**Kick-off: 100 W servo motor for the small-axis drive range**

An automation company sells compact servo drives to builders of pick-and-place, labelling and test machines. It needs an AC servo motor to sell with its 100 V drive, made by us under contract at 50,000 a year. The machines make short, fast moves on horizontal axes, so nothing need hold the shaft with the power off.

**Output**
- 100 W at 3000 rpm, 0.95 N m peak, 6000 rpm at most.
- The drive gives 1.6 A rms continuously and 6.9 A peak.
- Rotor inertia: 0.06 kg cm² at most.
- Loads at the middle of the shaft end: 68.6 N radial and 58.8 N axial running, 147 N radial during mounting.
- Position: absolute, 23 bits a turn. Turns are counted with the power off, from a 3.6 V battery in the customer's cable.

**Fit**
- Flange 38 mm square, four M3 screws on a 45 mm circle, driven from the motor's side. Pilot 30 h7, 3 mm high.
- Shaft 8 h6, reaching 25 mm before the flange, with a 3 mm key and an M3 end thread.
- Plugs on the body: power, four contacts, four M2 screws on 12 x 22.2 mm; encoder, seven contacts, four M2 screws on 7.9 x 16.3 mm.
- At most 42 mm wide, 105 mm long behind the flange face and 65 mm high without plugs. At most 550 g.

**Surroundings**
- Full rated output, without pause, on an aluminium plate of 100 x 80 x 10 mm in air of 40 °C.
- IP67 except at the shaft passage and open connectors. A gearhead's oil must stay out.

**Cost**
Factory cost of 60 euros at most, tooling included.

**Means**
We have machining, grinding, presses, moulding, coil winding, board assembly and a clean room. Approved suppliers cover castings, extrusions, forgings, sintered parts, rubber, magnets, bearings, gears, optics, springs, plating and standard hardware.

The designer's answer:

**What has to fit behind a 38 mm square**

1. **Loads.** 100 W at 3000 rpm (314 rad/s) is 0.32 N m. The mounting load of 147 N acts 12.5 mm before the flange. With bearing centres 5.5 and 71.5 mm behind it, the front bearing carries 147 x 84/66 = 187 N and the rear one 40 N.

2. **The rotor runs inside.** An outer rotor gives torque at a larger radius. But a shell only 33 mm across, 2.5 mm thick and 20 mm long has about 36 g x (1.53 cm)² = 0.084 kg cm², over the limit. An inner rotor 20.2 mm across and 43 mm long, taken as solid steel, has ½ x 106 g x (1.01 cm)² = 0.054. The rest of the shaft brings it to about 0.058. The winding also lies against the housing, where its heat can leave.

**Torque from 1.6 A**

3. **Twelve teeth, ten poles.** Twelve teeth with eight poles would also work, but the winding factor falls from 0.933 to 0.866 and cogging comes in 24 steps a turn instead of 60 finer ones.

4. **Each tooth is wound alone.** In a one-piece stator the winding needle must pass the 1.2 mm slot mouths and needs free room between coils. Separate teeth are wound in the open, then close to a ring by tongue and groove. Neighbouring coils end up 0.48 mm apart, a gap filled by four layers of liner film.

5. **34 turns of 0.4 mm wire a coil, four coils a phase.** On a stack of 43 mm this is designed for 0.232 N m/A with cold magnets. Neodymium loses about 0.11% per K, so 80 K leave 0.212 N m/A. Then 1.6 A gives 0.34 N m, and the peak of 6.9 A, which is 4.9 A rms, gives 1.03 N m before saturation. A stack of 37 mm would leave only 0.29 and 0.89 N m. At 6000 rpm the cold motor generates 0.232 x 628/√3 = 84 V between lines. Twice the turns would generate 168 V, more than a 100 V drive can overcome.

6. **Heat goes out through the frame.** Iron and seal take an estimated 5.5 W, which is 0.018 N m at 3000 rpm. With hot magnets, 100 W therefore takes 0.336/0.212 = 1.58 A, practically the drive's full 1.6 A. The copper then loses 3 x 1.6² x 1.9 ohm = 14.6 W cold and about 20.7 W hot. The stator is shrunk into the frame with 0.06 mm of interference, and epoxy joins the coil ends to it. With an estimated 0.36 W/K from the customer's plate and the motor's own surface, the frame reaches 40 + 26.2/0.36 = 113 °C and the winding about 128 °C. The polyester liners are good for 130 °C.

**A housing that opens at both ends**

7. **Flange and frame are one die casting in A380.** An extruded tube is cheap to tool, but it needs a separate flange. The corner coves for the mounting screws would also run its full length and leave no metal for the rear screws. In the casting the coves stop 55.3 mm from the flange face, and the lugs behind them take four M3. The wall is 1.5 mm at the middle of each side. Milling this shape from bar would not suit the cost aim.

8. **The front bracket is a plug.** If the frame itself held the front bearing, its 22.2 mm retainer could not pass the 20.8 mm stator bore, so bearing and retainer would have to go in before the stator's hot fitting and potting. As a plug, the bracket goes on the shaft first, and the whole rotor enters from the front. Pilot and bearing seat are then in one piece.

9. **Front bearing fixed, rear bearing free.** A 698 in front is held by collar, circlip and a steel retainer. Three M2 at 0.1 N m clamp it with an estimated 550 N, against 58.8 N of thrust. The rear 696 slides in a 15.01 mm seat under a 20 N wave washer. It must: over 66 mm and 93 K, aluminium outgrows steel by about 0.06 mm.

10. **Shaft in C45.** The highest nominal bending stress is in the 7.8 mm relief at the rear end of the front bearing's seat: 40 N x 64 mm / 46.7 mm³ = 55 MPa under the mounting load.

11. **Magnets are bonded, without a sleeve.** At 6000 rpm a 3.1 g magnet pulls with about 11 N on 167 mm² of bond, or 0.07 MPa. A sleeve would take up part of the 0.3 mm air gap.

**Twenty-three bits behind a hot motor**

12. **Optical disc, two heads.** A magnetic ring is cheaper, but with 32 pole pairs each pair must be divided by 262,144. A glass disc with 1024 lines needs 8192 steps a line, and 1024 x 8192 = 2²³. One head would turn 0.002 mm of run-out at 8.5 mm radius into 49 arc seconds of error; the mean of two opposite heads cancels it. A small magnet on the hub is meant for the turn counter, which isn't in the model yet.

13. **The hub slides on.** Its seat is 0.03 mm under the bore, and retaining compound and a screw hold it, so no press loads the bearings of the closed motor.

**Keeping water and oil out**

14. **Static joints.** O-rings of 1 mm cord seal both brackets, and moulded gaskets seal cover, lid and power receptacle. All are of fluorocarbon rubber, as is the lip seal. Steel sleeves carry the cover screws' clamp, so the two 1 mm cover gaskets together stop at 1.5 mm, nominally 0.75 mm each. Copper washers seal the front screws, which pass inside the O-ring. The lip seal's open side faces out, against gearhead oil.

15. **Wiring.** Three leads drop from the power receptacle through a rubber plug to a ring-shaped connection board. The earth contact's brass bush is clamped on bare frame. Seven wires rise from the encoder board into a tower on the cover, turned 30° about the vertical.

**Making**

- Frame and both brackets: die-cast, then machined only at seats, faces and holes.
- Stator and rotor sheets: progressive dies that interlock 86 sheets into a pack.
- Insulators, cap, encoder holder and cover: injection moulded, with draft and near-even walls.
- Slot liners: die-cut film, folded hot.
- Shaft: turned, knurled, milled, ground between centres.
- Retainer and lid: stamped steel, the retainer zinc plated, the lid painted.
- Encoder hub: turned brass. Terminal pins: cut from wire and tinned. Boards: etched FR4. Labels: die-cut film.
- Bought: bearings, circlip, wave washer, key, seal, O-rings, magnets, enamelled wire, resins, optics, receptacles, inserts, sleeves, screws and washers.

**Assembly**

1. Wind the teeth, close the ring, fit the cap and solder on the connection board.
2. Push the stator into the hot frame from the rear, fit the power receptacle, solder its leads and pot.
3. Build the rotor with its rear bearing and the front bracket group, and insert it from the front.
4. Fit the rear bracket, then the oil seal.
5. Fit holder and hub, centre and bond the disc, add the board and calibrate.
6. Fit cover, harness plug, sleeves and lid; then key and labels.

Four screws open the encoder for service. The potted stator is not repairable, and a new disc or board needs calibration again.

**Check against the brief**

- 100 W: at its limit by calculation, and not surely met. Of 0.339 N m from magnets 80 K warmer, iron and seal leave 0.321, and 0.318 is needed. Magnets as hot as the frame, 93 K warmer, would leave only 0.316, a miss, so the stack needs at least one more sheet, and inertia and voltage a new sum; to be tested.
- 0.95 N m peak: not shown. Magnets 93 K warmer give 1.02 N m, and iron and seal leave 1.00. Saturation may take only 5%, so it must be worked out before release, then tested; if it takes more, the stack must grow further.
- 6000 rpm: the magnet bond suffices, at 0.07 MPa where hot epoxy holds over 1, and the 84 V generated leave 16 V of the drive's 100 V for the winding's own drop, still to be worked out at 500 Hz; to be tested.
- Inertia: met by calculation, about 0.058 kg cm² of 0.06, with the resin between magnets counted as steel.
- Shaft loads: met in the shaft. Mounting gives 55 MPa, and C45 yields at 340; running gives 26, or 78 with a notch factor of 3, and C45 endures about 250. Bearing life under 87 N radial and 58.8 N axial has to be calculated, then tested.
- 23 bits and turn count: resolution met; accuracy to be tested. Turn counting isn't shown: counter chip, processor and transceiver have yet to be chosen and placed.
- Flange, shaft and plug interfaces: met as drawn, with a 45 mm circle, pilot 30 x 3, shaft 8 x 25, plug screws on 12 x 22.2 and 7.9 x 16.3 mm.
- Width 38.2 mm over the labels, length 98.6 mm behind the flange face, height 57.6 mm, of 42, 105 and 65: met.
- Mass: estimated at 515 g, to be weighed.
- IP67 and gearhead oil: to be tested.
- Continuous output at 40 °C: by calculation met at the seals, at its limit in torque, and missed at the encoder connector if that gets as hot as the frame; otherwise to be tested. The frame's 113 °C would be too much for nitrile, which stands 100 °C; the fluorocarbon rubber stands 200 °C but costs more. The winding's 128 °C is barely under the liners' 130 °C, on an estimate, so they need a film for 155 °C. The frame is also 8 K above the encoder connector's 105 °C. So the connector's own temperature must be measured; if it passes 105 °C, a connector for 125 °C must take its place. The limits of LEDs and photodiode arrays must be checked likewise. The frame also burns whoever touches it: the manual must require a guard on the machine, which the buyer has yet to accept, and the warning label shows the hot-surface sign.
- Cost: not costed; due before tooling is ordered. Castings, interlocked sheets, moulded parts and the sleeveless rotor serve it.

Other weak spots: no temperature sensor sits in the winding, so the drive must limit the current; the buyer must confirm it. Only about 0.57 mm of frame remains beside the receptacle's blind holes; the tolerances there must still be added up.

design.py (build123d, millimetres) builds the pieces and their assembly, and ends with product, the parts list, where each made piece names the folder of its shop programs. Its other words: bodies: what moves as one, the first standing still; joins: how the copies of a body hold; joints: a tree, each at 0 in the pose drawn; cables: drawn only; order: each copy with the way it comes from, and how far; show: about six seconds of the product at work; stands: false if it is held, hung or bolted down; mounted: what a wall, door or bench holds; in_place: wound, tied or threaded where it sits; carries: the load of its use; yearly: how many are made in a year; spec: the ratings, loads, sizes and flows of such a product; drives: what moves each axis; tools: tool points with their payload. Part 1 of 3:

FILE: design.py
"""AC servo motor: 100 W, 38 mm flange, 12 slots, 10 poles, absolute optical encoder.

Round pieces are built along their own z, which points to the motor's rear; their y points up.
Sizes that end in _X are stations along the shaft, counted from the flange face.
"""

import math

from build123d import *


# Flange and frame
SQUARE = 38
AXIS_Z = SQUARE / 2
FLANGE_T = 6
FLANGE_R = 2.5
FLANGE_CHAMFER = 0.4
BOLT_CIRCLE = 45
BOLT_HOLE = 3.4  # ISO 273 medium, for M3
BOLT_AT = BOLT_CIRCLE / 2 * math.cos(math.radians(45))
FRAME_L = 71
FRAME_R = 3
BAND_X = 69  # the band at the rear end
BAND_STEP, BAND_DRAFT = 0.1, 1.5
COVE_R = 3.3  # room for the mounting screws and their key
COVE_RISE = 0.2
COVE_END_X = 55.3
COVE_DRAFT = 3
COVE_BLEND, LUG_BLEND = 0.4, 0.5
SEAT_DRAFT = 1  # of the flange's back, under the heads of the mounting screws
GROOVE_W = 2
GROOVE_DEEP = 2
GROOVE_AT = 10
GROOVE_END_X = 66
GROOVE_DRAFT = 7
BORE = 35  # H6
FRONT_ROOM = 34  # round the front coil ends
LEDGE_HOLE = 23
LEDGE_END_X = 11.7
SEALING_BORE, SEALING_BORE_X = 34.4, 5.4  # the front O-ring passes the mouth freely, and meets a ramp inside
RAMP_L = 1  # under 20 degrees, before each O-ring's bore
REAR_MOUTH = 35.7
WINDOW_L = 2.4  # for the phase leads
WINDOW_W = 12.4
WINDOW_R = 0.8
WINDOW_DRAFT = 5
LUG_HOLE_L = 8  # leads the bracket screws to their thread
EDGE = 0.3  # lead-ins and broken edges
CAST_R = 0.8  # at the floor of cored pockets
SPIGOT_PLAY = 0.03  # on the diameter: turned f6 in H6 and H7
SHUT_DRAFT = 3  # of windows and notches, along which a mould's halves shut on each other

# Front bracket
PILOT_D = 30  # h7
PILOT_H = 3
PILOT_RELIEF_W, PILOT_RELIEF_D = 0.5, 29.7  # at its root
FRONT_RECESS = 0.1  # its face lies under the flange face
FRONT_SCREW_R = 14.3
FRONT_SCREW_ANGLES = (90, 210, 330)
POCKET_D = 5.1
POCKET_FLOOR_X = 3.9
SEALING_WASHER = (4.8, 2.6, 0.5)  # the screws pass inside the O-ring
M25_CLEAR = 2.9
FRONT_GROOVE_X, FRONT_GROOVE_D = 5.9, 32.8
SEALING_PLAY = 0.1  # on the diameter, beside that groove
LIP_D = 15.6  # between seal and bearing
KIDNEY_R = 13.2  # cored pockets between the screws
KIDNEY_W = 2.8  # at the floor
KIDNEY_FROM, KIDNEY_ARC = 24, 18  # degrees from a screw
KIDNEY_FLOOR_X = 2
KIDNEY_DRAFT = 4

# Seals, bearings and their fittings
SEAL_D, SEAL_W = 17, 4
SEAL_CASE = (15.6, 13.6)  # the bare steel of its case: outside, inside
SEAL_SPRING_R, SEAL_SPRING_D = 5.3, 0.9
ORING_BORE, FRONT_ORING_BORE, ORING_CORD = 33, 32.5, 1
ORING_GROOVE_D, ORING_GROOVE_W = 33.4, 1.3
FRONT_BEARING = (8, 19, 6, 11.5)  # 698: bore, outside, width, over the inner ring
REAR_BEARING = (6, 15, 5, 8.9)  # 696
BEARING_TIGHT = 0.005  # of both inner rings on their k5 seats
REAR_SEAT_D = REAR_BEARING[1] + 0.01  # G5: the outer ring slides under the wave washer
RING_GAP = 0.5  # between a bearing's rings, on the diameter
FRONT_BEARING_X = 2.5
REAR_BEARING_X = 69
RETAINER_X = FRONT_BEARING_X + FRONT_BEARING[2]
BEARING_NIP = 0.2  # the outer ring, up to 0.12 under width, always stands proud, so the retainer clamps it
LEDGE_X = RETAINER_X - BEARING_NIP
RETAINER_D, RETAINER_HOLE, RETAINER_T = 22.2, 16, 2
RETAINER_SCREW_R, RETAINER_SCREW_L = 12, 6  # M2, at 0.1 N m: 550 N on the ring
RETAINER_SCREW_ANGLES = [a + 60 for a in FRONT_SCREW_ANGLES]
RETAINER_THREAD_L, RETAINER_DRILL_L = 4.5, 5.2
EAR_D, EAR_BLEND = 7.4, 1
BAY_D, BAY_DEEP = EAR_D + 0.3, RETAINER_T + 2 * BEARING_NIP  # in the ledge: the ears enter them and clock the bracket
WAVE_OD, WAVE_ID, WAVE_T, WAVE_HIGH = 14.6, 12, 0.2, 0.8
WAVE_FREE = 1.4  # unloaded; fitted, it pushes with 20 N
CLIP_T, CLIP_GROOVE, CLIP_SLOT = 0.8, 7.6, 0.9  # DIN 471
CLIP_LUG, CLIP_B, CLIP_HOLE, CLIP_WIDE, CLIP_GAP = 3.2, 1.5, 1.2, 2.4, 1.8

# Stator, all of it
SHEET_T = 0.5
SHEETS = 86  # 0.34 N m at 1.6 A with magnets 80 K warmer
STACK_L = SHEETS * SHEET_T
STACK_X = 16.3
STACK_END_X = STACK_X + STACK_L
STATOR_D = BORE + 0.06  # shrink fit, of which heat takes about 0.03; it closes the joints between the teeth
STATOR_BORE = 20.8
TEETH = 12
SLOT_PITCH = 360 / TEETH
TOOTH_ANGLES = [SLOT_PITCH * (k + 0.5) for k in range(TEETH)]
SLOT_SLOPE = math.tan(math.radians(SLOT_PITCH / 2))
TOOTH_W = 2.8
TIP_AT = 11.3  # along a tooth: the back of its tip
YOKE_AT = 15.4  # and its root
SLOT_MOUTH = 1.2
SLOT_R = 0.25
JOINT_R, JOINT_W, JOINT_H = 16.7, 0.7, 0.25  # tongue and groove between neighbouring yokes
DIMPLE_D, DIMPLE_H = 1, 0.25  # half-sheared: the die presses each sheet's pegs into the pits of the last
DIMPLES_AT = (12, 15.8)
DIMPLE_PLAY = 0.1  # of the end insulators
LINER_T = 0.1
LINER_OVER = 0.8  # beyond each end of the stack
FLAP_PLAY = 0.02
FLAP_LAP = 1.6  # of a liner's two flaps over the coil: 3 mm of creepage from wire to iron
SADDLE_H, SADDLE_R = 1.2, 0.4
WALL_H = 3.6  # of the end insulators
INNER_WALL_T, INNER_WALL_W = 0.8, 4.6
OUTER_WALL_R, OUTER_WALL_W = 16.85, 6
INSULATOR_DRAFT = 0.5
GATE_SUNK = 0.5  # the front insulators and the cap are gated on a flat, so that no vestige touches the frame
PIN_D, PIN_L, PIN_DEEP, PIN_POINT = 0.6, 5, 1.8, 0.1
PIN_AT, PIN_SIDE = 16, 1.4
WIRE_D = 0.4  # 34 turns a coil, in layers of 9, 8, 9, 6 and 2; four coils a phase: 0.23 N m/A cold, 1.9 ohms
COIL_CLEAR = LINER_T + 0.05  # from tip and yoke
COIL_GAP = 4 * (LINER_T + FLAP_PLAY)  # between neighbours, filled by four flaps
WRAP_H = 0.6  # of the wire's end round its pin
CAP_T = 0.8
CAP_D = 33.8
CAP_TAB_AT, CAP_TAB_W, CAP_TAB_T, CAP_TAB_H = 16.25, 1.6, 0.9, 2
CAP_X = STACK_X - WALL_H - CAP_T
STAR_BOARD_D, STAR_BOARD_HOLE, STAR_BOARD_T = 34, 21.6, 1
STAR_BOARD_X = STACK_END_X + 4.5
PIN_DRILL = 0.8
LEAD_D = 0.9
LEAD_PADS = ((4.15, 12.9), (1.6, 12.9), (-1.6, 12.9))  # U, V, W: each lead lies straight on the board's rear face, between the pins
LEAD_PAD_W, LEAD_PAD_L = 1.4, 2.2
LEAD_X = STAR_BOARD_X + STAR_BOARD_T + LEAD_D / 2  # and the middle of the frame's window
POTTING_END_X = 67.3

# Rotor
SHAFT_D = 8  # h6
SHAFT_OUT = 25
SHAFT_CHAMFER = 0.5
RELIEF = 0.2  # on the diameter, for the grinding wheel at the bearings' shoulders
FRONT_JOURNAL, REAR_JOURNAL = FRONT_BEARING[0] + BEARING_TIGHT, REAR_BEARING[0] + BEARING_TIGHT
COLLAR_D = 10.5
CORE_BORE = 9
CORE_SEAT_D = CORE_BORE + 0.02  # knurled, so that every punched bore grips; drawn plain
NECK_D = 8  # behind the core
HUB_BORE = 5
HUB_SEAT_D = HUB_BORE - 0.03  # the hub slides on, so that no press loads the bearings; the gap takes retaining compound
HUB_SEAT_X = 75.5
SHAFT_END_X = 81
KEY_W, KEY_L = 3, 12.5  # DIN 6885, h9
KEYWAY_W = KEY_W - 0.02  # the middle of P9
KEY_X = -24.7
KEYWAY_L, KEYWAY_DEEP = 14, 1.8
END_THREAD, END_THREAD_L, END_HOLE_L = 3, 6, 8.5
HUB_THREAD, HUB_THREAD_L, HUB_HOLE_L = 2, 5.2, 7
TAP_DRILL = {2: 1.6, 2.5: 2.05, 3: 2.5}
PITCH = {2: 0.4, 2.5: 0.45, 3: 0.5}
CENTRE_SINK = 0.3  # the threads' mouths serve as centres
POLES = 10
ROTOR_D = 20.2  # air gap 0.3
CORE_FLAT = 7.8  # from the axis to a magnet's seat
MAGNET_W, MAGNET_CROWN, MAGNET_CHAMFER = 4.8, 6.5, 0.45
RIB_PLAY, RIB_R = 0.03, 0.25  # the core's ribs place each magnet by its chamfers
CORE_DIMPLES, CORE_DIMPLE_R = 5, 6.2
BOND_T, BOND_D = 0.1, 18.4  # adhesive under and between the magnets

# Rear bracket
REAR_T = 3
REAR_END_X = FRAME_L + REAR_T
REAR_DRAFT = 2
REAR_THREAD = 3
SPOT_D, SPOT_FLOOR = 6.8, 2.2  # under the heads of its screws
REAR_SPIGOT_L = 3.1
REAR_GROOVE_AT = -2.3
REAR_ROOM_D, REAR_ROOM_DEEP = 30.6, 2
REAR_BOSS_D = 19.4
REAR_ROOM_DRAFT = 5
REAR_HOLE = 7
PAD_D, PAD_X = 32.8, 75.5  # centres the cover
NOSE_D, NOSE_X = 22.3, 76.8  # centres the encoder holder
TAP_BOSS_D, TAP_BOSS_L = 4.4, 1

# Encoder, all of it
ENCODER_SCREW_R = 13.5
ENCODER_SCREW_ANGLES = (30, 150, 270)
HOLDER_BORE, HOLDER_D, HOLDER_H = 22.4, 26, 10.5
HOLDER_ROOM = 23.8  # round the disc: clears the read heads and their solder by 0.4
HOLDER_FLOOR_AT, HOLDER_FLOOR_T, HOLDER_HOLE = 5.3, 1.2, 9
HOLDER_BOSS_D, M2_CLEAR = 4.4, 2.2
HOLDER_DRAFT = 0.5
HOLDER_BLEND, UNDER_BLEND, BOSS_BLEND = 0.6, 0.5, 0.8  # inside corners: on the floor, under it, and between the wall and bosses or seats
BOARD_FLOAT = 0.4  # on pegs and screws: the board is shifted until both heads give their full signal
BOARD_PEG_D, BOARD_PEG_H = 1, 1
BOARD_PEG_HOLE, BOARD_SCREW_HOLE = BOARD_PEG_D + BOARD_FLOAT, 2 + BOARD_FLOAT
BOARD_PEG_R = (HOLDER_ROOM + HOLDER_D) / 4
BOARD_PEG_ANGLES = (55, 310)  # the board fits one way only
TRACK_R = 8.5  # of the disc's code tracks: 1024 lines, each divided by 8192
HEAD_ANGLES = (0, 180)  # the mean of two opposite heads is free of the disc's run-out and the bearing's play
LED_D, LED_L, LED_RIM_D, LED_RIM_T = 4.7, 4.4, 5.4, 0.3  # TO-46
LENS_D, LENS_H = 4, 1.1
LED_SEAT_D, LED_SEAT_AT, LED_HOLE = 6.8, 3.3, LED_D + 0.1
LED_LEAD, LED_PITCH, LED_LEAD_R, LED_LEAD_DROP = 0.45, 2.54, 13.9, 0.7
LED_NOTCH_W = 4.4  # at the holder's foot
HUB_X, HUB_D = 77.3, 8
HUB_WEB_T = 1.5
HUB_FLANGE_D, HUB_FLANGE_T = 11, 1
HUB_POCKET_D = 4.2
DISC_X = SHAFT_END_X + HUB_WEB_T + HUB_FLANGE_T
DISC_D, DISC_T = 21, 0.8
DISC_HOLE = HUB_D + 0.3  # room to centre its tracks on the turning shaft, within 0.002
RING_MAGNET = (8, 4.4, 1)
SENSOR_W, SENSOR_T = 5, 1.1
MASK_W, MASK_T = 3.6, 0.2  # 0.4 from the disc, which outlasts the tolerances and the end play
ENCODER_BOARD_X = PAD_X + HOLDER_H
ENCODER_BOARD_D, ENCODER_BOARD_T = 32, 1.2
SOCKET_W, SOCKET_L, SOCKET_H, SOCKET_AT = 9, 5.35, 3.4, 10.9  # Molex Pico-Clasp, 7 ways, side entry
PLUG_W, PLUG_L, PLUG_H, PLUG_IN = 7.4, 5.3, 2.3, 3.5
HARNESS_D, HARNESS_PITCH, HARNESS_WIRES = 0.6, 1, 7

# Encoder cover; heights count from the shaft
GASKET_T, GASKET_GAP = 1, 0.75  # free and squeezed
GASKET_STUD_D, GASKET_STUD_H = 2.3, 2
GASKET_LIP_L, GASKET_LIP_T, GASKET_LIP_H = 14, 0.9, 1.5  # keep its narrow webs on the cover's rim
COVER_X = REAR_END_X + GASKET_GAP
COVER_L = 19.6
COVER_W = 37.8  # at its rear
COVER_R, COVER_FOOT_R = 4.5, 1.5  # upper and lower corners
COVER_WALL = 1.5
COVER_DRAFT = 0.5
COVER_BORE, COVER_BORE_L = 33, 13  # it ends behind the encoder board
COVER_NOTCH_R, COVER_NOTCH_L = 2.9, 9.4
COVER_NOTCH_LOW = 11.2  # two notches run further along the sides
COVER_NOTCH_LIP, COVER_NOTCH_BLEND = 0.5, 0.4
COVER_SCREW_AT = (10.5, 16)
COVER_SCREW_HOLE, COVER_BOSS_D = 2.7, 5.8
SLEEVE_D, SLEEVE_BORE, SLEEVE_HOLE = 3.6, 2.6, 3.7  # carry the screws' clamp from lid to bracket: 110 MPa at 0.3 N m
SLEEVE_L = COVER_L + 2 * GASKET_GAP
COVER_CORE_AT, COVER_CORE_D, COVER_CORE_L = (16.3, 9.6), 2.4, 9  # keeps the walls even
STEP_W, STEP_H, STEP_R, STEP_BLEND = 18, 25.4, 1, 0.6
HOOD_W, HOOD_H, HOOD_L = 12.4, 29.8, 9
TOWER_L, TOWER_W, TOWER_H, TOWER_R = 20.6, 12.2, 33.4, 2.2
TOWER_TURN = 30
TOWER_X = COVER_X + COVER_L / 2
INSERT_D, INSERT_L = 3, 4
INSERT_PITCH = (7.9, 16.3)
INSERT_CORE_D, INSERT_CORE_L = 1.5, (8, 8, 8, 4.2)  # left by the pins that hold the inserts in the mould; the last lies over the hood
LID_PEG_AT, LID_PEG_D, LID_PEG_H = (17.2, 12.2), 3, 3
LID_PEG_BOSS_D = 5
LID_X = COVER_X + COVER_L + GASKET_GAP
LID_T = 1
LID_INSET = 0.5  # from the steps' outline
LID_NOTCH_W = LID_PEG_D + 0.2
WASHER = (5.5, 2.7, 0.4)  # DIN 6797 J, drawn flat and without its teeth

# Encoder receptacle, 7 contacts
SIGNAL_L, SIGNAL_W, SIGNAL_H = 9.6, 6.4, 5.2
SIGNAL_SEAT, SIGNAL_PLAY = 3, 0.15  # in the tower, with room for sealant
SIGNAL_WALL, SIGNAL_FRONT_WALL = 0.6, 1
SIGNAL_RIB_W, SIGNAL_RIB_T, SIGNAL_RIB_H = 3, 0.9, 2.4  # a ramp at each end
NUB_W, NUB_T, NUB_H, NUB_AT = 0.8, 0.3, 1.4, 2.4  # keys the plug
SIGNAL_RECESS_L, SIGNAL_RECESS_W = 13, 4  # takes its ribs
SIGNAL_CHANNEL_L, SIGNAL_CHANNEL_W = 8.6, 4  # passes the harness and its plug
TOWER_CORE_W, TOWER_CORE_L = 1.4, 8  # keeps the walls even
SIGNAL_PIN_D, SIGNAL_PITCH, SIGNAL_ROW = 0.5, 2, 1.6
SIGNAL_PIN_H, SIGNAL_TAIL = 3.8, 1.2

# Power receptacle, 4 contacts
POWER_X = 59.7
POWER_L, POWER_W, POWER_H, POWER_R = 16.8, 26.6, 5.2, 2
POWER_SCREW_AT, POWER_LOBE_R = 11.1, 4.7
POWER_THREAD_L, POWER_DRILL_L = 3.3, 4  # blind, so that no water passes the gasket by
POWER_POCKET_D, POWER_POCKET_FLOOR = 5.7, 3
POWER_HOLE_PITCH, POWER_HOLE_D, POWER_HOLE_L = (12, 22.2), 2, 4  # M2, for the plug
POWER_SLOT_AT, POWER_SLOT_W, POWER_SLOT_L, POWER_SLOT_DEEP = 4.6, 1, 15, 1.5
SHROUD_L, SHROUD_W, SHROUD_H, SHROUD_WALL, SHROUD_R = 7, 14.8, 9, 0.6, 1
POWER_PIN_D, POWER_PITCH, POWER_PIN_H, POWER_PIN_AT = 0.9, 3.2, 7.6, -0.4
EARTH_AHEAD = 0.4  # the earth pin makes first
POWER_ROOM_L, POWER_ROOM_W, POWER_ROOM_H, POWER_ROOM_AT = 8, 12.4, 2.6, 2.4
POWER_FLOOR_H = 3.8
CRIMP_D, CRIMP_L = 1.2, 1.6  # each contact's barrel stands over the window
POWER_TAIL_L = LEAD_X - POWER_X - POWER_PIN_AT
BUSH_D, BUSH_PROUD = 4.4, 0.05  # moulded in; the fixing screws clamp them on the frame, and no plastic
STRAP_T, STRAP_W = 0.3, 1.6
POWER_GASKET_WEB = 1.4
GROMMET_L, GROMMET_TIGHT = 1.3, 0.2  # the gasket's plug in the frame's window

LABEL_L, LABEL_W, LABEL_T, LABEL_R = 33, 14, 0.1, 0.5
LABEL_X = 32.8
WARNING_L, WARNING_X = 22, 35.4  # on the far side

# Screws: head diameter, head height, socket across flats or cross width
CAP_HEAD = {2: (3.8, 2, 1.5), 2.5: (4.5, 2.5, 2), 3: (5.5, 3, 2.5)}  # ISO 4762
SUNK_HEAD = (4.48, 1.24, 1.3)  # ISO 10642, M2
PAN_HEAD = {2: (4, 1.6, 2), 2.5: (5, 2.1, 2.8)}  # ISO 7045
SMALL_PAN_HEAD = (4.5, 1.7, 2.6)  # JIS B 1111, M2.5

STAND = (Align.CENTER, Align.CENTER, Align.MIN)
HANG = (Align.CENTER, Align.CENTER, Align.MAX)


def slope(degrees):
    return math.tan(math.radians(degrees))


def polar(radius, angle):
    return radius * math.cos(math.radians(angle)), radius * math.sin(math.radians(angle))


def spun(point, angle):
    """A point of the plane, turned about the origin."""
    c, s = polar(1, angle)
    return point[0] * c - point[1] * s, point[0] * s + point[1] * c


def four(x, y):
    return [(x, y), (-x, y), (-x, -y), (x, -y)]


def section(*points):
    """A half section through (radius, z) points, to be revolved about z."""
    with BuildSketch(Plane.XZ) as sketch:
        with BuildLine():
            Polyline(*points, close=True)
        make_face()
    return sketch.sketch


def rims(faces):
    """The outside corners among the edges of these faces."""
    return [edge for face in faces for edge in face.edges() if not edge.is_interior]


def both_sides(half):
    """An outline from its right half."""
    return [*half, *[(-x, y) for x, y in reversed(half)]]


def beside_slot(at, gap):
    """In a tooth's coordinates: the point at that place along it which lies gap short of the slot's middle."""
    return at, at * SLOT_SLOPE - gap / math.cos(math.radians(SLOT_PITCH / 2))


# ---------------------------------------------------------------- housing


def corner_cove():
    """The cove in the upper right corner; it opens toward the side."""
    centre, half, far = (BOLT_AT, BOLT_AT + COVE_RISE), SQUARE / 2, SQUARE / 2 + 1
    foot = (centre[0] - COVE_R * math.sin(math.radians(COVE_DRAFT)), centre[1] - COVE_R * math.cos(math.radians(COVE_DRAFT)))
    root = centre[0] - COVE_R
    with BuildSketch() as wall:
        Rectangle(half, half, align=Align.MIN)
        with Locations(centre):
            Circle(COVE_R, mode=Mode.SUBTRACT)
        Polygon(foot, (far, foot[1] - (far - foot[0]) * slope(COVE_DRAFT)), (far, far), (centre[0], far), centre, align=None, mode=Mode.SUBTRACT)
        fillet([v for v in wall.vertices() if min(v.X, v.Y) > 1 and max(v.X, v.Y) > half - 0.01], COVE_BLEND)
    with BuildPart() as cove:
        with BuildSketch():
            with Locations((root - 1, root - 1)):
                Rectangle(far - root + 1, far - root + 1, align=Align.MIN)
            add(wall.sketch, mode=Mode.SUBTRACT)
        extrude(amount=FRAME_L)
        with BuildSketch(Plane.XZ):
            Polygon(*[(x, FLANGE_T + (BOLT_AT - x) * slope(SEAT_DRAFT)) for x in (root - 1, far)],
                    *[(x, COVE_END_X + (x - root) * slope(COVE_DRAFT)) for x in (far, root - 1)], align=None)
        extrude(amount=-far - 1, mode=Mode.INTERSECT)
    return cove.part


def frame_body():
    """The frame's outside, with the window for the leads."""
    cove = corner_cove()
    pair = [cove, mirror(cove, Plane.XZ)]
    coves = pair + [mirror(one, Plane.YZ) for one in pair]
    with BuildPart() as frame:
        with BuildSketch():
            RectangleRounded(SQUARE, SQUARE, FLANGE_R)
        extrude(amount=FLANGE_T)
        with BuildSketch(Plane.XY.offset(FLANGE_T)):
            RectangleRounded(SQUARE, SQUARE, FRAME_R)
        extrude(amount=BAND_X - FLANGE_T)
        with BuildSketch(Plane.XY.offset(BAND_X)):
            RectangleRounded(SQUARE - 2 * BAND_STEP, SQUARE - 2 * BAND_STEP, FRAME_R - BAND_STEP)
        extrude(amount=FRAME_L - BAND_X, taper=BAND_DRAFT)
        add(coves, mode=Mode.SUBTRACT)
        for side in (1, -1):
            with BuildSketch(Plane.YZ.offset(side * SQUARE / 2)):
                with Locations(*[(up * GROOVE_AT, (FLANGE_T + GROOVE_END_X) / 2) for up in (1, -1)]):
                    Rectangle(GROOVE_W, GROOVE_END_X - FLANGE_T)
            extrude(amount=-side * GROOVE_DEEP, taper=GROOVE_DRAFT, mode=Mode.SUBTRACT)
        with BuildSketch(Plane.ZX.offset(SQUARE / 2)):
            with Locations((LEAD_X, 0)):
                RectangleRounded(WINDOW_L, WINDOW_W, WINDOW_R)
        extrude(amount=-3.2, taper=WINDOW_DRAFT, mode=Mode.SUBTRACT)
        fillet(rims(frame.faces().filter_by(GeomType.PLANE).filter_by_position(Axis.Z, COVE_END_X, COVE_END_X + 1)), LUG_BLEND)
    return frame.part


RETAINER_SCREWS = [polar(RETAINER_SCREW_R, a) for a in RETAINER_SCREW_ANGLES]


def make_frame():
    r, sealing, drill, body = BORE / 2, SEALING_BORE / 2, TAP_DRILL[2.5] / 2, frame_body()
    with BuildPart() as frame:
        add(body)
        chamfer(frame.edges().group_by(Axis.Z)[0], FLANGE_CHAMFER)
        revolve(section((0, 0), (r + EDGE / 2, 0), (r, EDGE), (r, SEALING_BORE_X - RAMP_L), (sealing, SEALING_BORE_X), (sealing, LEDGE_X),
                        (LEDGE_HOLE / 2, LEDGE_X), (LEDGE_HOLE / 2, LEDGE_END_X), (FRONT_ROOM / 2, LEDGE_END_X), (FRONT_ROOM / 2, STACK_X),
                        (r, STACK_X), (r, FRAME_L - RAMP_L), (REAR_MOUTH / 2, FRAME_L), (0, FRAME_L)), Axis.Z, mode=Mode.SUBTRACT)
        with Locations(*[(*place, LEDGE_X) for place in RETAINER_SCREWS]):
            Cylinder(BAY_D / 2, BAY_DEEP, align=STAND, mode=Mode.SUBTRACT)
            Cone(BAY_D / 2 + EDGE, BAY_D / 2, EDGE, align=STAND, mode=Mode.SUBTRACT)
        with Locations(*four(BOLT_AT, BOLT_AT)):
            Cylinder(BOLT_HOLE / 2, FLANGE_T + 1, align=STAND, mode=Mode.SUBTRACT)
            with Locations((0, 0, FRAME_L)):
                Cylinder(REAR_THREAD / 2, FRAME_L - COVE_END_X + 1, align=HANG, mode=Mode.SUBTRACT)  # M3
                Cylinder(BOLT_HOLE / 2, LUG_HOLE_L, align=HANG, mode=Mode.SUBTRACT)
        with Locations(*[(*polar(FRONT_SCREW_R, a), LEDGE_X) for a in FRONT_SCREW_ANGLES]):
            Cylinder(2.5 / 2, LEDGE_END_X - LEDGE_X, align=STAND, mode=Mode.SUBTRACT)  # M2.5
        with Locations(Plane.ZX.offset(SQUARE / 2)):
            with Locations((POWER_X, POWER_SCREW_AT), (POWER_X, -POWER_SCREW_AT)):
                Cylinder(2.5 / 2, POWER_THREAD_L, align=HANG, mode=Mode.SUBTRACT)  # M2.5
                Cylinder(drill, POWER_DRILL_L, align=HANG, mode=Mode.SUBTRACT)
                with Locations((0, 0, -POWER_DRILL_L)):
                    Cone(0, drill, drill / slope(59), align=HANG, mode=Mode.SUBTRACT)
    return frame.part


def kidneys(mouth=LEDGE_X):
    """The front bracket's cored pockets, open to the rear."""
    r, floor = KIDNEY_R, KIDNEY_W / 2
    half = floor + (mouth - KIDNEY_FLOOR_X) * slope(KIDNEY_DRAFT)
    with BuildPart() as pocket:
        revolve(section((r - floor, KIDNEY_FLOOR_X), (r + floor, KIDNEY_FLOOR_X), (r + half, mouth), (r - half, mouth)), Axis.Z, KIDNEY_ARC)
        with Locations(*[(*polar(r, a), KIDNEY_FLOOR_X) for a in (0, KIDNEY_ARC)]):
            Cone(floor, half, mouth - KIDNEY_FLOOR_X, align=STAND)
        fillet(pocket.faces().sort_by(Axis.Z)[0].edges(), CAST_R)
    return [Rot(0, 0, a + turn) * pocket.part for a in FRONT_SCREW_ANGLES for turn in (KIDNEY_FROM, -KIDNEY_FROM - KIDNEY_ARC)]


def make_front_bracket():
    r, pilot, seal, seat = (BORE - SPIGOT_PLAY) / 2, PILOT_D / 2, SEAL_D / 2, FRONT_BEARING[1] / 2
    land, land_x, drill = (SEALING_BORE - SEALING_PLAY) / 2, SEALING_BORE_X - 2 * SEALING_PLAY, TAP_DRILL[2] / 2
    groove, relief_x = (FRONT_GROOVE_X, FRONT_GROOVE_X + ORING_GROOVE_W), FRONT_RECESS - PILOT_RELIEF_W
    pockets = kidneys()
    with BuildPart() as bracket:
        revolve(section((seal + EDGE, -PILOT_H), (pilot - EDGE, -PILOT_H), (pilot, EDGE - PILOT_H), (pilot, relief_x), (PILOT_RELIEF_D / 2, relief_x),
                        (PILOT_RELIEF_D / 2, FRONT_RECESS), (r, FRONT_RECESS), (r, land_x - RAMP_L), (land, land_x),
                        (land, groove[0]), (FRONT_GROOVE_D / 2, groove[0]), (FRONT_GROOVE_D / 2, groove[1]), (land, groove[1]),
                        (land, LEDGE_X - EDGE), (land - EDGE, LEDGE_X), (seat + EDGE, LEDGE_X), (seat, LEDGE_X - EDGE), (seat, FRONT_BEARING_X),
                        (LIP_D / 2, FRONT_BEARING_X), (LIP_D / 2, SEAL_W - PILOT_H), (seal, SEAL_W - PILOT_H), (seal, EDGE - PILOT_H)), Axis.Z)
        add(pockets, mode=Mode.SUBTRACT)
        with Locations(*[(*polar(FRONT_SCREW_R, a), POCKET_FLOOR_X) for a in FRONT_SCREW_ANGLES]):
            Cylinder(POCKET_D / 2, POCKET_FLOOR_X + PILOT_H, align=HANG, mode=Mode.SUBTRACT)
            Cylinder(M25_CLEAR / 2, LEDGE_X, align=STAND, mode=Mode.SUBTRACT)
        with Locations(*[(*place, LEDGE_X) for place in RETAINER_SCREWS]):
            Cylinder(2 / 2, RETAINER_THREAD_L, align=HANG, mode=Mode.SUBTRACT)  # M2
            Cylinder(drill, RETAINER_DRILL_L, align=HANG, mode=Mode.SUBTRACT)
            with Locations((0, 0, -RETAINER_DRILL_L)):
                Cone(0, drill, drill / slope(59), align=HANG, mode=Mode.SUBTRACT)
    return bracket.part


def retainer_sketch():
    with BuildSketch() as plate:
        Circle(RETAINER_D / 2)
        with Locations(*RETAINER_SCREWS):
            Circle(EAR_D / 2)
        fillet([v for v in plate.vertices() if abs(math.hypot(v.X, v.Y) - RETAINER_D / 2) < 0.01 and min(math.dist((v.X, v.Y), ear) for ear in RETAINER_SCREWS) < EAR_D], EAR_BLEND)
    return plate.sketch


def make_bearing_retainer():
    """Screwed to the front bracket over its bearing, before either goes on the shaft."""
    outline, sink = retainer_sketch(), (SUNK_HEAD[0] - M2_CLEAR) / 2
    with BuildPart() as retainer:
        extrude(outline, RETAINER_T)
        Cylinder(RETAINER_HOLE / 2, RETAINER_T, align=STAND, mode=Mode.SUBTRACT)
        with Locations(*[(*place, RETAINER_T) for place in RETAINER_SCREWS]):
            Cylinder(M2_CLEAR / 2, RETAINER_T, align=HANG, mode=Mode.SUBTRACT)
            Cone(M2_CLEAR / 2, SUNK_HEAD[0] / 2, sink, align=HANG, mode=Mode.SUBTRACT)
    return retainer.part


def rear_room(reach=REAR_SPIGOT_L):
    """The cored ring between the rear bracket's spigot and its bearing boss, less the bosses of the encoder screws."""
    lean = (reach + REAR_ROOM_DEEP) * slope(REAR_ROOM_DRAFT)
    with BuildPart() as room:
        revolve(section((REAR_BOSS_D / 2, REAR_ROOM_DEEP), (REAR_ROOM_D / 2, REAR_ROOM_DEEP), (REAR_ROOM_D / 2 + lean, -reach), (REAR_BOSS_D / 2 - lean, -reach)), Axis.Z)
        fillet(room.edges().group_by(Axis.Z)[-1], CAST_R)
        with Locations(*[(*polar(ENCODER_SCREW_R + 0.4, a), -TAP_BOSS_L) for a in ENCODER_SCREW_ANGLES]):
            Cone(TAP_BOSS_D / 2, TAP_BOSS_D / 2 + (TAP_BOSS_L + REAR_ROOM_DEEP) * slope(REAR_ROOM_DRAFT), TAP_BOSS_L + REAR_ROOM_DEEP, align=STAND, mode=Mode.SUBTRACT)
    return room.part


def make_rear_bracket():
    r, seat = (BORE - SPIGOT_PLAY) / 2, REAR_SEAT_D / 2
    groove = REAR_GROOVE_AT, REAR_GROOVE_AT + ORING_GROOVE_W
    pad, nose = PAD_X - FRAME_L, NOSE_X - FRAME_L
    floor = REAR_BEARING_X + REAR_BEARING[2] + WAVE_HIGH - FRAME_L
    room = rear_room()
    with BuildPart() as bracket:
        with BuildSketch():
            RectangleRounded(SQUARE, SQUARE, FRAME_R)
        extrude(amount=REAR_T, taper=REAR_DRAFT)
        revolve(section((REAR_HOLE / 2, nose), (NOSE_D / 2 - EDGE, nose), (NOSE_D / 2, nose - EDGE), (NOSE_D / 2, pad), (PAD_D / 2 - EDGE, pad), (PAD_D / 2, pad - EDGE), (PAD_D / 2, 0),
                        (r, 0), (r, groove[1]), (ORING_GROOVE_D / 2, groove[1]), (ORING_GROOVE_D / 2, groove[0]), (r, groove[0]),
                        (r, EDGE - REAR_SPIGOT_L), (r - EDGE, -REAR_SPIGOT_L), (REAR_HOLE / 2, -REAR_SPIGOT_L)), Axis.Z)
        add(room, mode=Mode.SUBTRACT)
        revolve(section((0, -REAR_SPIGOT_L), (seat + EDGE, -REAR_SPIGOT_L), (seat, EDGE - REAR_SPIGOT_L),
                        (seat, floor), (REAR_HOLE / 2, floor), (REAR_HOLE / 2, nose), (0, nose)), Axis.Z, mode=Mode.SUBTRACT)
        with Locations(*four(BOLT_AT, BOLT_AT)):
            Cylinder(BOLT_HOLE / 2, REAR_T, align=STAND, mode=Mode.SUBTRACT)
            with Locations((0, 0, SPOT_FLOOR)):
                Cylinder(SPOT_D / 2, REAR_T, align=STAND, mode=Mode.SUBTRACT)
        with Locations(*four(*COVER_SCREW_AT)):
            Cylinder(2.5 / 2, REAR_T, align=STAND, mode=Mode.SUBTRACT)  # M2.5
        with Locations(*[(*polar(ENCODER_SCREW_R, a), -TAP_BOSS_L) for a in ENCODER_SCREW_ANGLES]):
            Cylinder(2 / 2, TAP_BOSS_L + pad, align=STAND, mode=Mode.SUBTRACT)  # M2
    return bracket.part


def make_label(length=LABEL_L):
    with BuildPart() as label:
        with BuildSketch():
            RectangleRounded(length, LABEL_W, LABEL_R)
        extrude(amount=LABEL_T)
    return label.part


def make_warning_label():
    """Printed with the hot-surface sign."""
    return make_label(WARNING_L)


# ---------------------------------------------------------------- stator


def joint_points(side):
    """Root, crest and root of the tongue (side 1) or groove (side -1) at an end of the yoke."""
    return [spun(point, side * SLOT_PITCH / 2) for point in ((JOINT_R - JOINT_W / 2, 0), (JOINT_R, JOINT_H), (JOINT_R + JOINT_W / 2, 0))]


def tooth_flank(side):
    """From the bore round the slot to the joint."""
    mouth = spun((math.sqrt(STATOR_BORE**2 - SLOT_MOUTH**2) / 2, -SLOT_MOUTH / 2), SLOT_PITCH / 2)
    points = [mouth, beside_slot(TIP_AT, SLOT_MOUTH / 2), (TIP_AT, TOOTH_W / 2), (YOKE_AT, TOOTH_W / 2), beside_slot(YOKE_AT, 0)]
    return [(x, side * y) for x, y in points]


def tooth_sketch():
    with BuildSketch() as tooth:
        with BuildLine():
            for side in (1, -1):
                flank, joint = tooth_flank(side), joint_points(side)
                Polyline(*flank, joint[0])
                ThreePointArc(*joint)
                Line(joint[-1], polar(STATOR_D / 2, side * SLOT_PITCH / 2))
            ThreePointArc(tooth_flank(1)[0], (STATOR_BORE / 2, 0), tooth_flank(-1)[0])
            ThreePointArc(*[polar(STATOR_D / 2, side * SLOT_PITCH / 2) for side in (1, 0, -1)])
        make_face()
        fillet([v for v in tooth.vertices() if abs(abs(v.Y) - TOOTH_W / 2) < 0.01], SLOT_R)
    return tooth.sketch


STATOR_DIMPLES = [(at, 0) for at in DIMPLES_AT]


def make_stator_lamination():
    """One tooth with its share of the yoke, on +x. Each pack is wound alone, open on both sides."""
    outline = tooth_sketch()
    with BuildPart() as sheet:
        extrude(outline, SHEET_T, dir=(0, 0, 1))
        with Locations(*STATOR_DIMPLES):
            Cylinder(DIMPLE_D / 2, SHEET_T + DIMPLE_H, align=STAND)
            Cylinder(DIMPLE_D / 2, DIMPLE_H, align=STAND, mode=Mode.SUBTRACT)
    return sheet.part


def liner_path(inset):
    """Along the inner flap, the tip, the tooth's flank, the yoke and the outer flap."""
    tip, flank, yoke = TIP_AT + inset, TOOTH_W / 2 + inset, YOKE_AT - inset
    outer, inner = FLAP_PLAY + inset, 2 * FLAP_PLAY + LINER_T + inset
    end, shift = YOKE_AT - 2 * SLOT_R, inset * math.sin(math.radians(SLOT_PITCH / 2))
    return [beside_slot(end + shift, inner), beside_slot(tip, inner), (tip, flank), (yoke, flank), beside_slot(yoke, outer), beside_slot(end - FLAP_LAP + shift, outer)]


def make_slot_liner():
    """Wraps one side of a coil; its flaps stand open while the tooth is wound, and are then folded over each other."""
    outer, inner = liner_path(0), liner_path(LINER_T)
    with BuildPart() as liner:
        with BuildSketch():
            with BuildLine():
                FilletPolyline(*outer, radius=SLOT_R)
                FilletPolyline(*inner, radius=SLOT_R - LINER_T)
                Line(outer[0], inner[0])
                Line(outer[-1], inner[-1])
            make_face()
        extrude(amount=STACK_L + 2 * LINER_OVER, dir=(0, 0, 1))
    return liner.part


def outer_wall_sketch():
    with BuildSketch() as wall:
        with Locations((YOKE_AT, 0)):
            Rectangle(OUTER_WALL_R, OUTER_WALL_W, align=(Align.MIN, Align.CENTER))
        Circle(OUTER_WALL_R, mode=Mode.INTERSECT)
    return wall.sketch


def insulator_body():
    """Saddle and walls on the end of the tooth that lies on +x."""
    wall = outer_wall_sketch()
    with BuildPart() as body:
        with BuildSketch(Plane.YZ.offset(TIP_AT - INNER_WALL_T / 2)) as saddle:
            Rectangle(TOOTH_W, SADDLE_H, align=(Align.CENTER, Align.MIN))
            fillet(saddle.vertices().group_by(Axis.Y)[-1], SADDLE_R)
        extrude(amount=YOKE_AT - TIP_AT + INNER_WALL_T)
        with BuildSketch():
            with Locations((TIP_AT - INNER_WALL_T / 2, 0)):
                Rectangle(INNER_WALL_T, INNER_WALL_W)
        extrude(amount=WALL_H, taper=INSULATOR_DRAFT)
        extrude(wall, WALL_H, taper=INSULATOR_DRAFT)
    return body.part


def make_front_insulator():
    """Two pegs set it in the first sheet's pits; its gate lies on a flat of the outer wall."""
    with BuildPart() as insulator:
        add(insulator_body())
        with Locations(Pos(OUTER_WALL_R - GATE_SUNK) * Rot(0, -INSULATOR_DRAFT, 0)):
            Box(2 * GATE_SUNK, 2 * OUTER_WALL_W, 4 * WALL_H, align=(Align.MIN, Align.CENTER, Align.CENTER), mode=Mode.SUBTRACT)
        with Locations(*STATOR_DIMPLES):
            Cylinder((DIMPLE_D - DIMPLE_PLAY) / 2, DIMPLE_H, align=HANG)
    return insulator.part


def make_rear_insulator():
    """Sits on the last sheet's pegs, and is moulded round its coil's two terminal pins."""
    with BuildPart() as insulator:
        add(insulator_body())
        with Locations(*STATOR_DIMPLES):
            Cylinder((DIMPLE_D + DIMPLE_PLAY) / 2, DIMPLE_H + DIMPLE_PLAY, align=STAND, mode=Mode.SUBTRACT)
        with Locations((PIN_AT, PIN_SIDE, WALL_H), (PIN_AT, -PIN_SIDE, WALL_H)):
            Cylinder(PIN_D / 2, PIN_DEEP, align=HANG, mode=Mode.SUBTRACT)
    return insulator.part


def make_terminal_pin():
    with BuildPart() as pin:
        Cylinder(PIN_D / 2, PIN_L, align=STAND)
        chamfer(pin.edges().filter_by(GeomType.CIRCLE), PIN_POINT)
    return pin.part


def coil_body(start, end):
    """The outside of a coil between two places along its tooth; it grows as the slot widens."""
    core = TOOTH_W / 2 + LINER_T
    with BuildPart() as body:
        for at in (start, end):
            build = beside_slot(at, COIL_GAP / 2)[1] - core
            with BuildSketch(Plane.YZ.offset(at)):
                with Locations((0, STACK_L / 2)):
                    RectangleRounded(2 * (core + build), STACK_L + 2 * (SADDLE_H + build), SADDLE_R + build)
        loft()
    return body.part


def make_coil():
    """The turns as one body, with both ends led to their pins"""
    end = YOKE_AT - COIL_CLEAR
    top = STACK_L + WALL_H
    with BuildPart() as coil:
        add(coil_body(TIP_AT + COIL_CLEAR, end))
        with BuildSketch(Plane.YZ):
            with Locations((0, STACK_L / 2)):
                RectangleRounded(TOOTH_W + 2 * LINER_T, STACK_L + 2 * SADDLE_H, SADDLE_R)
        extrude(amount=YOKE_AT, mode=Mode.SUBTRACT)
        for side in (PIN_SIDE, -PIN_SIDE):
            with Locations((end - WIRE_D, side, top + WIRE_D)):
                Box(WIRE_D, WIRE_D, 1.5, align=HANG)
                Box(PIN_AT - end + WIRE_D, WIRE_D, WIRE_D, align=(Align.MIN, Align.CENTER, Align.MAX))
            with Locations((PIN_AT, side, top)):
                Cylinder(PIN_D / 2 + WIRE_D, WRAP_H, align=STAND)
                Cylinder(PIN_D / 2 + 0.02, WRAP_H, align=STAND, mode=Mode.SUBTRACT)
    return coil.part


def cap_body():
    with BuildPart() as cap:
        with BuildSketch():
            Circle(CAP_D / 2)
            Circle(STATOR_BORE / 2, mode=Mode.SUBTRACT)
        extrude(amount=CAP_T)
        with BuildSketch(Plane.XY.offset(CAP_T)):
            with PolarLocations(CAP_TAB_AT, TEETH, SLOT_PITCH / 2):
                Rectangle(CAP_TAB_T, CAP_TAB_W)
        extrude(amount=CAP_TAB_H, taper=1)  # between the end insulators
    return cap.part


def make_insulating_cap():
    """Its gate lies on a flat of the rim, between two tabs."""
    with BuildPart() as cap:
        add(cap_body())
        with Locations((CAP_D / 2, 0)):
            Box(2 * GATE_SUNK, CAP_D, CAP_T, align=STAND, mode=Mode.SUBTRACT)
    return cap.part


PIN_PLACES = [spun((PIN_AT, side), a) for a in TOOTH_ANGLES for side in (-PIN_SIDE, PIN_SIDE)]


def make_connection_board():
    with BuildPart() as board:
        with BuildSketch():
            Circle(STAR_BOARD_D / 2)
            Circle(STAR_BOARD_HOLE / 2, mode=Mode.SUBTRACT)
            with Locations(*PIN_PLACES):
                Circle(PIN_DRILL / 2, mode=Mode.SUBTRACT)
        extrude(amount=STAR_BOARD_T)
    return board.part


def slot_web():
    """What the teeth and liners leave free of the slot on +x: its mouth, and the gap between the inner flaps."""
    inner = 2 * FLAP_PLAY + LINER_T
    half = [*tooth_flank(1)[:2], beside_slot(TIP_AT, inner), beside_slot(liner_path(0)[-1][0], inner)]
    first = [spun(point, -SLOT_PITCH / 2) for point in half]
    return first + [(x, -y) for x, y in reversed(first)]


def make_potting():
    """Epoxy round both coil ends and the board, and through the slots; it leads their heat to the frame. z = 0 is the stack's front.

    It also soaks the coils, which are drawn solid, and closes round the vestiges on the gates' flats, whose room is drawn empty
    """
    coil, insulator, cap = coil_body(TIP_AT - 0.1, YOKE_AT + 0.1), insulator_body(), cap_body()
    bore, board, ledge = STATOR_BORE / 2, STAR_BOARD_X - STACK_X, LEDGE_END_X - STACK_X
    wrapped = [beside_slot(at, -FLAP_PLAY) for at in (YOKE_AT, TIP_AT)]
    with BuildPart() as tooth:
        add(coil)
        add(Pos(0, 0, STACK_L) * insulator)
        add(Rot(180, 0, 0) * insulator)
        with Locations(*[(PIN_AT - 0.6, side, STACK_L + WALL_H + WRAP_H) for side in (PIN_SIDE, -PIN_SIDE)]):
            Box(2.7, PIN_D + 2 * WIRE_D + 0.1, 1.8, align=HANG)
    with BuildPart() as potting:
        revolve(section((bore, ledge), (FRONT_ROOM / 2, ledge), (FRONT_ROOM / 2, 0), (bore, 0)), Axis.Z)
        revolve(section((bore, STACK_L), (BORE / 2, STACK_L), (BORE / 2, POTTING_END_X - STACK_X), (bore, POTTING_END_X - STACK_X)), Axis.Z)
        with BuildSketch(Plane.XY.offset(-LINER_OVER)):
            with PolarLocations(0, TEETH, SLOT_PITCH / 2):
                Polygon(*wrapped, *[(x, -y) for x, y in reversed(wrapped)], align=None)
        extrude(amount=STACK_L + 2 * LINER_OVER, mode=Mode.SUBTRACT)
        with PolarLocations(0, TEETH, SLOT_PITCH / 2):
            add(tooth.part, mode=Mode.SUBTRACT)
        add(Pos(0, 0, CAP_X - STACK_X) * Rot(0, 0, TOOTH_ANGLES[0]) * cap, mode=Mode.SUBTRACT)
        revolve(section((STAR_BOARD_HOLE / 2, board), (STAR_BOARD_D / 2, board), (STAR_BOARD_D / 2, board + STAR_BOARD_T), (STAR_BOARD_HOLE / 2, board + STAR_BOARD_T)), Axis.Z, mode=Mode.SUBTRACT)
        with Locations(*[(*place, STACK_L + WALL_H) for place in PIN_PLACES]):
            Cylinder(PIN_D / 2 + 0.03, PIN_L - PIN_DEEP, align=STAND, mode=Mode.SUBTRACT)
        for (x, y), pin in zip(LEAD_PADS, POWER_PINS):
            with Locations(((x + pin) / 2, y - LEAD_PAD_L / 2, LEAD_X - STACK_X)):
                Box(LEAD_D + abs(pin - x) + 0.1, BORE / 4, LEAD_D + 0.1, align=(Align.CENTER, Align.MIN, Align.CENTER), mode=Mode.SUBTRACT)  # the leads are cast in
        with BuildSketch():
            with PolarLocations(0, TEETH):
                Polygon(*slot_web(), align=None)
            Circle(bore, mode=Mode.SUBTRACT)
        extrude(amount=STACK_L)
    return potting.part


# ---------------------------------------------------------------- rotor


def tapped_end(at, way, thread, thread_l, hole_l):
    """Half section of a tapped hole in a shaft's end, with its centre and the drill's point."""
    r, drill = thread / 2, TAP_DRILL[thread] / 2
    points = [(0, 0), (r + CENTRE_SINK, 0), (r, CENTRE_SINK / slope(30)), (r, thread_l), (drill, thread_l), (drill, hole_l), (0, hole_l + drill / slope(59))]
    return section(*[(x, at + way * z) for x, z in points])


def relief(radius, shoulder, way):
    return [(radius, shoulder + way * CLIP_SLOT), (radius - RELIEF / 2, shoulder + way * CLIP_SLOT), (radius - RELIEF / 2, shoulder)]


def make_shaft():
    r, collar, core, neck, hub = SHAFT_D / 2, COLLAR_D / 2, CORE_SEAT_D / 2, NECK_D / 2, HUB_SEAT_D / 2
    front, rear = FRONT_JOURNAL / 2, REAR_JOURNAL / 2
    slot = FRONT_BEARING_X - CLIP_SLOT
    with BuildPart() as shaft:
        revolve(section((0, -SHAFT_OUT), (r - SHAFT_CHAMFER, -SHAFT_OUT), (r, SHAFT_CHAMFER - SHAFT_OUT),
                        (r, slot), (CLIP_GROOVE / 2, slot), (CLIP_GROOVE / 2, FRONT_BEARING_X), (front, FRONT_BEARING_X), *relief(front, RETAINER_X, -1),
                        (collar, RETAINER_X), (collar, STACK_X), (core, STACK_X), (core, STACK_END_X), (neck, STACK_END_X + 3 * (core - neck)),
                        (neck, REAR_BEARING_X), *relief(rear, REAR_BEARING_X, 1)[::-1], (rear, HUB_SEAT_X - (rear - hub)), (hub, HUB_SEAT_X),
                        (hub, SHAFT_END_X - EDGE), (hub - EDGE, SHAFT_END_X), (0, SHAFT_END_X)), Axis.Z)
        revolve(tapped_end(-SHAFT_OUT, 1, END_THREAD, END_THREAD_L, END_HOLE_L), Axis.Z, mode=Mode.SUBTRACT)
        revolve(tapped_end(SHAFT_END_X, -1, HUB_THREAD, HUB_THREAD_L, HUB_HOLE_L), Axis.Z, mode=Mode.SUBTRACT)
        with BuildSketch(Plane.ZX.offset(r - KEYWAY_DEEP)):
            with Locations((-SHAFT_OUT, 0)):
                SlotOverall(2 * KEYWAY_L, KEYWAY_W)
        extrude(amount=KEY_W, mode=Mode.SUBTRACT)
    return shaft.part


def make_key():
    with BuildPart() as key:
        with BuildSketch():
            SlotOverall(2 * KEY_L, KEY_W)
            split(bisect_by=Plane.YZ)
        extrude(amount=KEY_W)
        chamfer(key.faces().sort_by(Axis.Z)[-1].edges(), 0.2)
    return key.part


def core_outline():
    """Ten flats, with a rib at each corner whose flanks follow the magnets' chamfers."""
    root = MAGNET_W / 2 - MAGNET_CHAMFER - BOND_T + RIB_PLAY * math.sqrt(2)
    corner = slope(180 / POLES)
    rise = (CORE_FLAT * corner - root) / (1 - corner)
    return [spun(point, k * 360 / POLES) for k in range(POLES) for point in ((CORE_FLAT, -root), (CORE_FLAT, root), (CORE_FLAT + rise, root + rise))]

def core_sketch():
    with BuildSketch() as outline:
        Polygon(*core_outline(), align=None)
        fillet(outline.vertices(), RIB_R)
    return outline.sketch


ROTOR_DIMPLES = [polar(CORE_DIMPLE_R, (k + 0.25) * 360 / CORE_DIMPLES) for k in range(CORE_DIMPLES)]


def make_rotor_lamination():
    """Its pegs lock it to its neighbours and keep their flats in line."""
    outline = core_sketch()
    with BuildPart() as sheet:
        with BuildSketch():
            add(outline)
            Circle(CORE_BORE / 2, mode=Mode.SUBTRACT)
        extrude(amount=SHEET_T)
        with Locations(*ROTOR_DIMPLES):
            Cylinder(DIMPLE_D / 2, SHEET_T + DIMPLE_H, align=STAND)
            Cylinder(DIMPLE_D / 2, DIMPLE_H, align=STAND, mode=Mode.SUBTRACT)
    return sheet.part


def magnet_sketch():
    """A loaf on +x: its crown is rounder than the rotor, for a sine field and little cogging."""
    with BuildSketch() as loaf:
        with Locations((ROTOR_D / 2 - MAGNET_CROWN, 0)):
            Circle(MAGNET_CROWN)
        with Locations((CORE_FLAT + BOND_T, 0)):
            Rectangle(ROTOR_D, MAGNET_W, align=(Align.MIN, Align.CENTER), mode=Mode.INTERSECT)
        chamfer(loaf.vertices().group_by(Axis.X)[0], MAGNET_CHAMFER)
    return loaf.sketch


def make_magnet():
    loaf = magnet_sketch()
    with BuildPart() as magnet:
        extrude(loaf, STACK_L)
    return magnet.part


def make_magnet_bond():
    core, loaf = core_sketch(), magnet_sketch()
    with BuildPart() as bond:
        with BuildSketch():
            Circle(BOND_D / 2)
            add(core, mode=Mode.SUBTRACT)
            with PolarLocations(0, POLES):
                add(loaf, mode=Mode.SUBTRACT)
        extrude(amount=STACK_L)
    return bond.part


def ball_radius(bore, outside):
    return 0.14 * (outside - bore)


def make_inner_ring(bore, outside, width, over):
    with BuildPart() as ring:
        revolve(section((bore / 2, 0.2), (bore / 2 + 0.2, 0), (over / 2, 0), (over / 2, width), (bore / 2 + 0.2, width), (bore / 2, width - 0.2)), Axis.Z)
        with Locations((0, 0, width / 2)):
            Torus((bore + outside) / 4, ball_radius(bore, outside) + 0.02, mode=Mode.SUBTRACT)  # raceway
    return ring.part


def make_outer_ring(bore, outside, width, over):
    """With its shields, and the balls as one ring"""
    inner, lip, r = (over + RING_GAP) / 2, outside / 2 - (outside - bore) / 7, outside / 2
    with BuildPart() as ring:
        revolve(section((inner, 0.2), (lip, 0.2), (lip, 0), (r - 0.2, 0), (r, 0.2), (r, width - 0.2), (r - 0.2, width), (lip, width), (lip, width - 0.2), (inner, width - 0.2)), Axis.Z)
        with Locations((0, 0, width / 2)):
            Torus((bore + outside) / 4, ball_radius(bore, outside))
    return ring.part


def make_circlip():
    inner = CLIP_GROOVE / 2
    across = CLIP_GAP / 2 + CLIP_WIDE / 2
    with BuildPart() as ring:
        with BuildSketch() as flat:
            with Locations((0, 0.2 * CLIP_B)):
                Circle(inner + 0.8 * CLIP_B)
            with Locations((-across, -0.6 * inner), (across, -0.6 * inner)):
                Rectangle(CLIP_WIDE, inner + CLIP_LUG, align=(Align.CENTER, Align.MAX))
            Circle(inner + CLIP_LUG, mode=Mode.INTERSECT)
            Circle(inner, mode=Mode.SUBTRACT)
            Rectangle(CLIP_GAP, inner + 2 * CLIP_LUG, align=(Align.CENTER, Align.MAX), mode=Mode.SUBTRACT)
            fillet(flat.vertices(), 0.15 * CLIP_B)
            down = math.sqrt((inner + CLIP_LUG - CLIP_HOLE) ** 2 - across**2)
            with Locations((-across, -down), (across, -down)):
                Circle(CLIP_HOLE / 2, mode=Mode.SUBTRACT)  # for the pliers
        extrude(amount=CLIP_T)
    return ring.part


def wave_edge(radius):
    wave = (WAVE_HIGH - WAVE_T) / 2
    return Edge.make_spline([(*polar(radius, a), wave + wave * math.cos(math.radians(3 * a))) for a in range(0, 360, 10)], periodic=True)


def make_wave_washer():
    with BuildPart() as washer:
        extrude(Face.make_surface_from_curves(wave_edge(WAVE_ID / 2), wave_edge(WAVE_OD / 2)), amount=WAVE_T, dir=(0, 0, 1))
    return washer.part


def make_seal_case():
    with BuildPart() as case:
        revolve(section((SEAL_CASE[1] / 2, 0), (SEAL_CASE[0] / 2, 0), (SEAL_CASE[0] / 2, SEAL_W - 0.4), (SEAL_CASE[1] / 2, SEAL_W - 0.4)), Axis.Z)
    return case.part


def make_seal_spring():
    with BuildPart() as spring:
        with Locations((0, 0, SEAL_SPRING_D)):
            Torus(SEAL_SPRING_R, SEAL_SPRING_D / 2)
    return spring.part


def make_oil_seal():
    """Its open side faces out: the lip keeps a gearhead's oil from the motor."""
    r, out, heel = SHAFT_D / 2, SEAL_D / 2, SEAL_SPRING_R - SEAL_SPRING_D / 2
    case = make_seal_case()
    with BuildPart() as seal:
        revolve(section((out, 0), (out, SEAL_W - EDGE), (out - EDGE, SEAL_W), (r + 0.7, SEAL_W), (r + 0.6, SEAL_W - 1.5), (r, SEAL_SPRING_D), (r + 0.4, 0.2),
                        (heel, 0.2), (heel, SEAL_W / 2), (SEAL_SPRING_R + 0.4, SEAL_W - 1.2), (SEAL_CASE[1] / 2 - 0.4, SEAL_W - 1.2), (SEAL_CASE[1] / 2 - 0.4, 0)), Axis.Z)
        add(case, mode=Mode.SUBTRACT)
    return seal.part


def make_o_ring(bore=ORING_BORE):
    with BuildPart() as ring:
        Torus((bore + ORING_CORD) / 2, ORING_CORD / 2)
    return ring.part


# ---------------------------------------------------------------- encoder


def make_encoder_hub():
    r, bore, flange, pocket = HUB_D / 2, HUB_BORE / 2, HUB_FLANGE_D / 2, HUB_POCKET_D / 2
    seat, disc = SHAFT_END_X - HUB_X, DISC_X - HUB_X
    with BuildPart() as hub:
        revolve(section((bore + EDGE, 0), (r - EDGE, 0), (r, EDGE), (r, disc - HUB_FLANGE_T), (flange, disc - HUB_FLANGE_T), (flange, disc), (r, disc), (r, disc + DISC_T),
                        (pocket, disc + DISC_T), (pocket, seat + HUB_WEB_T), (M2_CLEAR / 2, seat + HUB_WEB_T), (M2_CLEAR / 2, seat), (bore, seat), (bore, EDGE)), Axis.Z)
    return hub.part


def make_ring(outside, hole, thick):
    with BuildPart() as ring:
        with BuildSketch():
            Circle(outside / 2)
            Circle(hole / 2, mode=Mode.SUBTRACT)
        extrude(amount=thick)
    return ring.part


def make_code_disc():
    with BuildPart() as disc:
        with BuildSketch():
            Circle(DISC_D / 2)
            Circle(DISC_HOLE / 2, mode=Mode.SUBTRACT)
        extrude(amount=DISC_T)
        chamfer(disc.edges().filter_by(GeomType.CIRCLE), 0.15)
    return disc.part


def led_notch():
    """Lets out the leads of the LED on +x."""
    with BuildPart() as notch:
        with BuildSketch():
            with Locations((HOLDER_D / 2, 0)):
                Rectangle(HOLDER_D - 2 * TRACK_R, LED_NOTCH_W)
        extrude(amount=LED_SEAT_AT, taper=SHUT_DRAFT)
    return notch.part


def blended(radius, places, lobe, mode):
    """A circle with round lobes added or taken out, and their corners rounded."""
    with BuildSketch() as outline:
        Circle(radius)
        with Locations(*places):
            Circle(lobe, mode=mode)
        fillet([v for v in outline.vertices() if abs(math.hypot(v.X, v.Y) - radius) < 0.01 and any(abs(math.dist((v.X, v.Y), place) - lobe) < 0.01 for place in places)], BOSS_BLEND)
    return outline.sketch


def holder_pocket(outline, mouth, floor, blend):
    """Drafted from its mouth to its floor, where it is rounded."""
    with BuildPart() as pocket:
        extrude(Pos(0, 0, mouth) * outline, floor - mouth)
        draft(pocket.faces().filter_by(GeomType.CYLINDER), Plane((0, 0, mouth), z_dir=(0, 0, floor - mouth)), HOLDER_DRAFT)
        fillet(pocket.edges().filter_by_position(Axis.Z, floor - 0.1, floor + 0.1), blend)
    return pocket.part
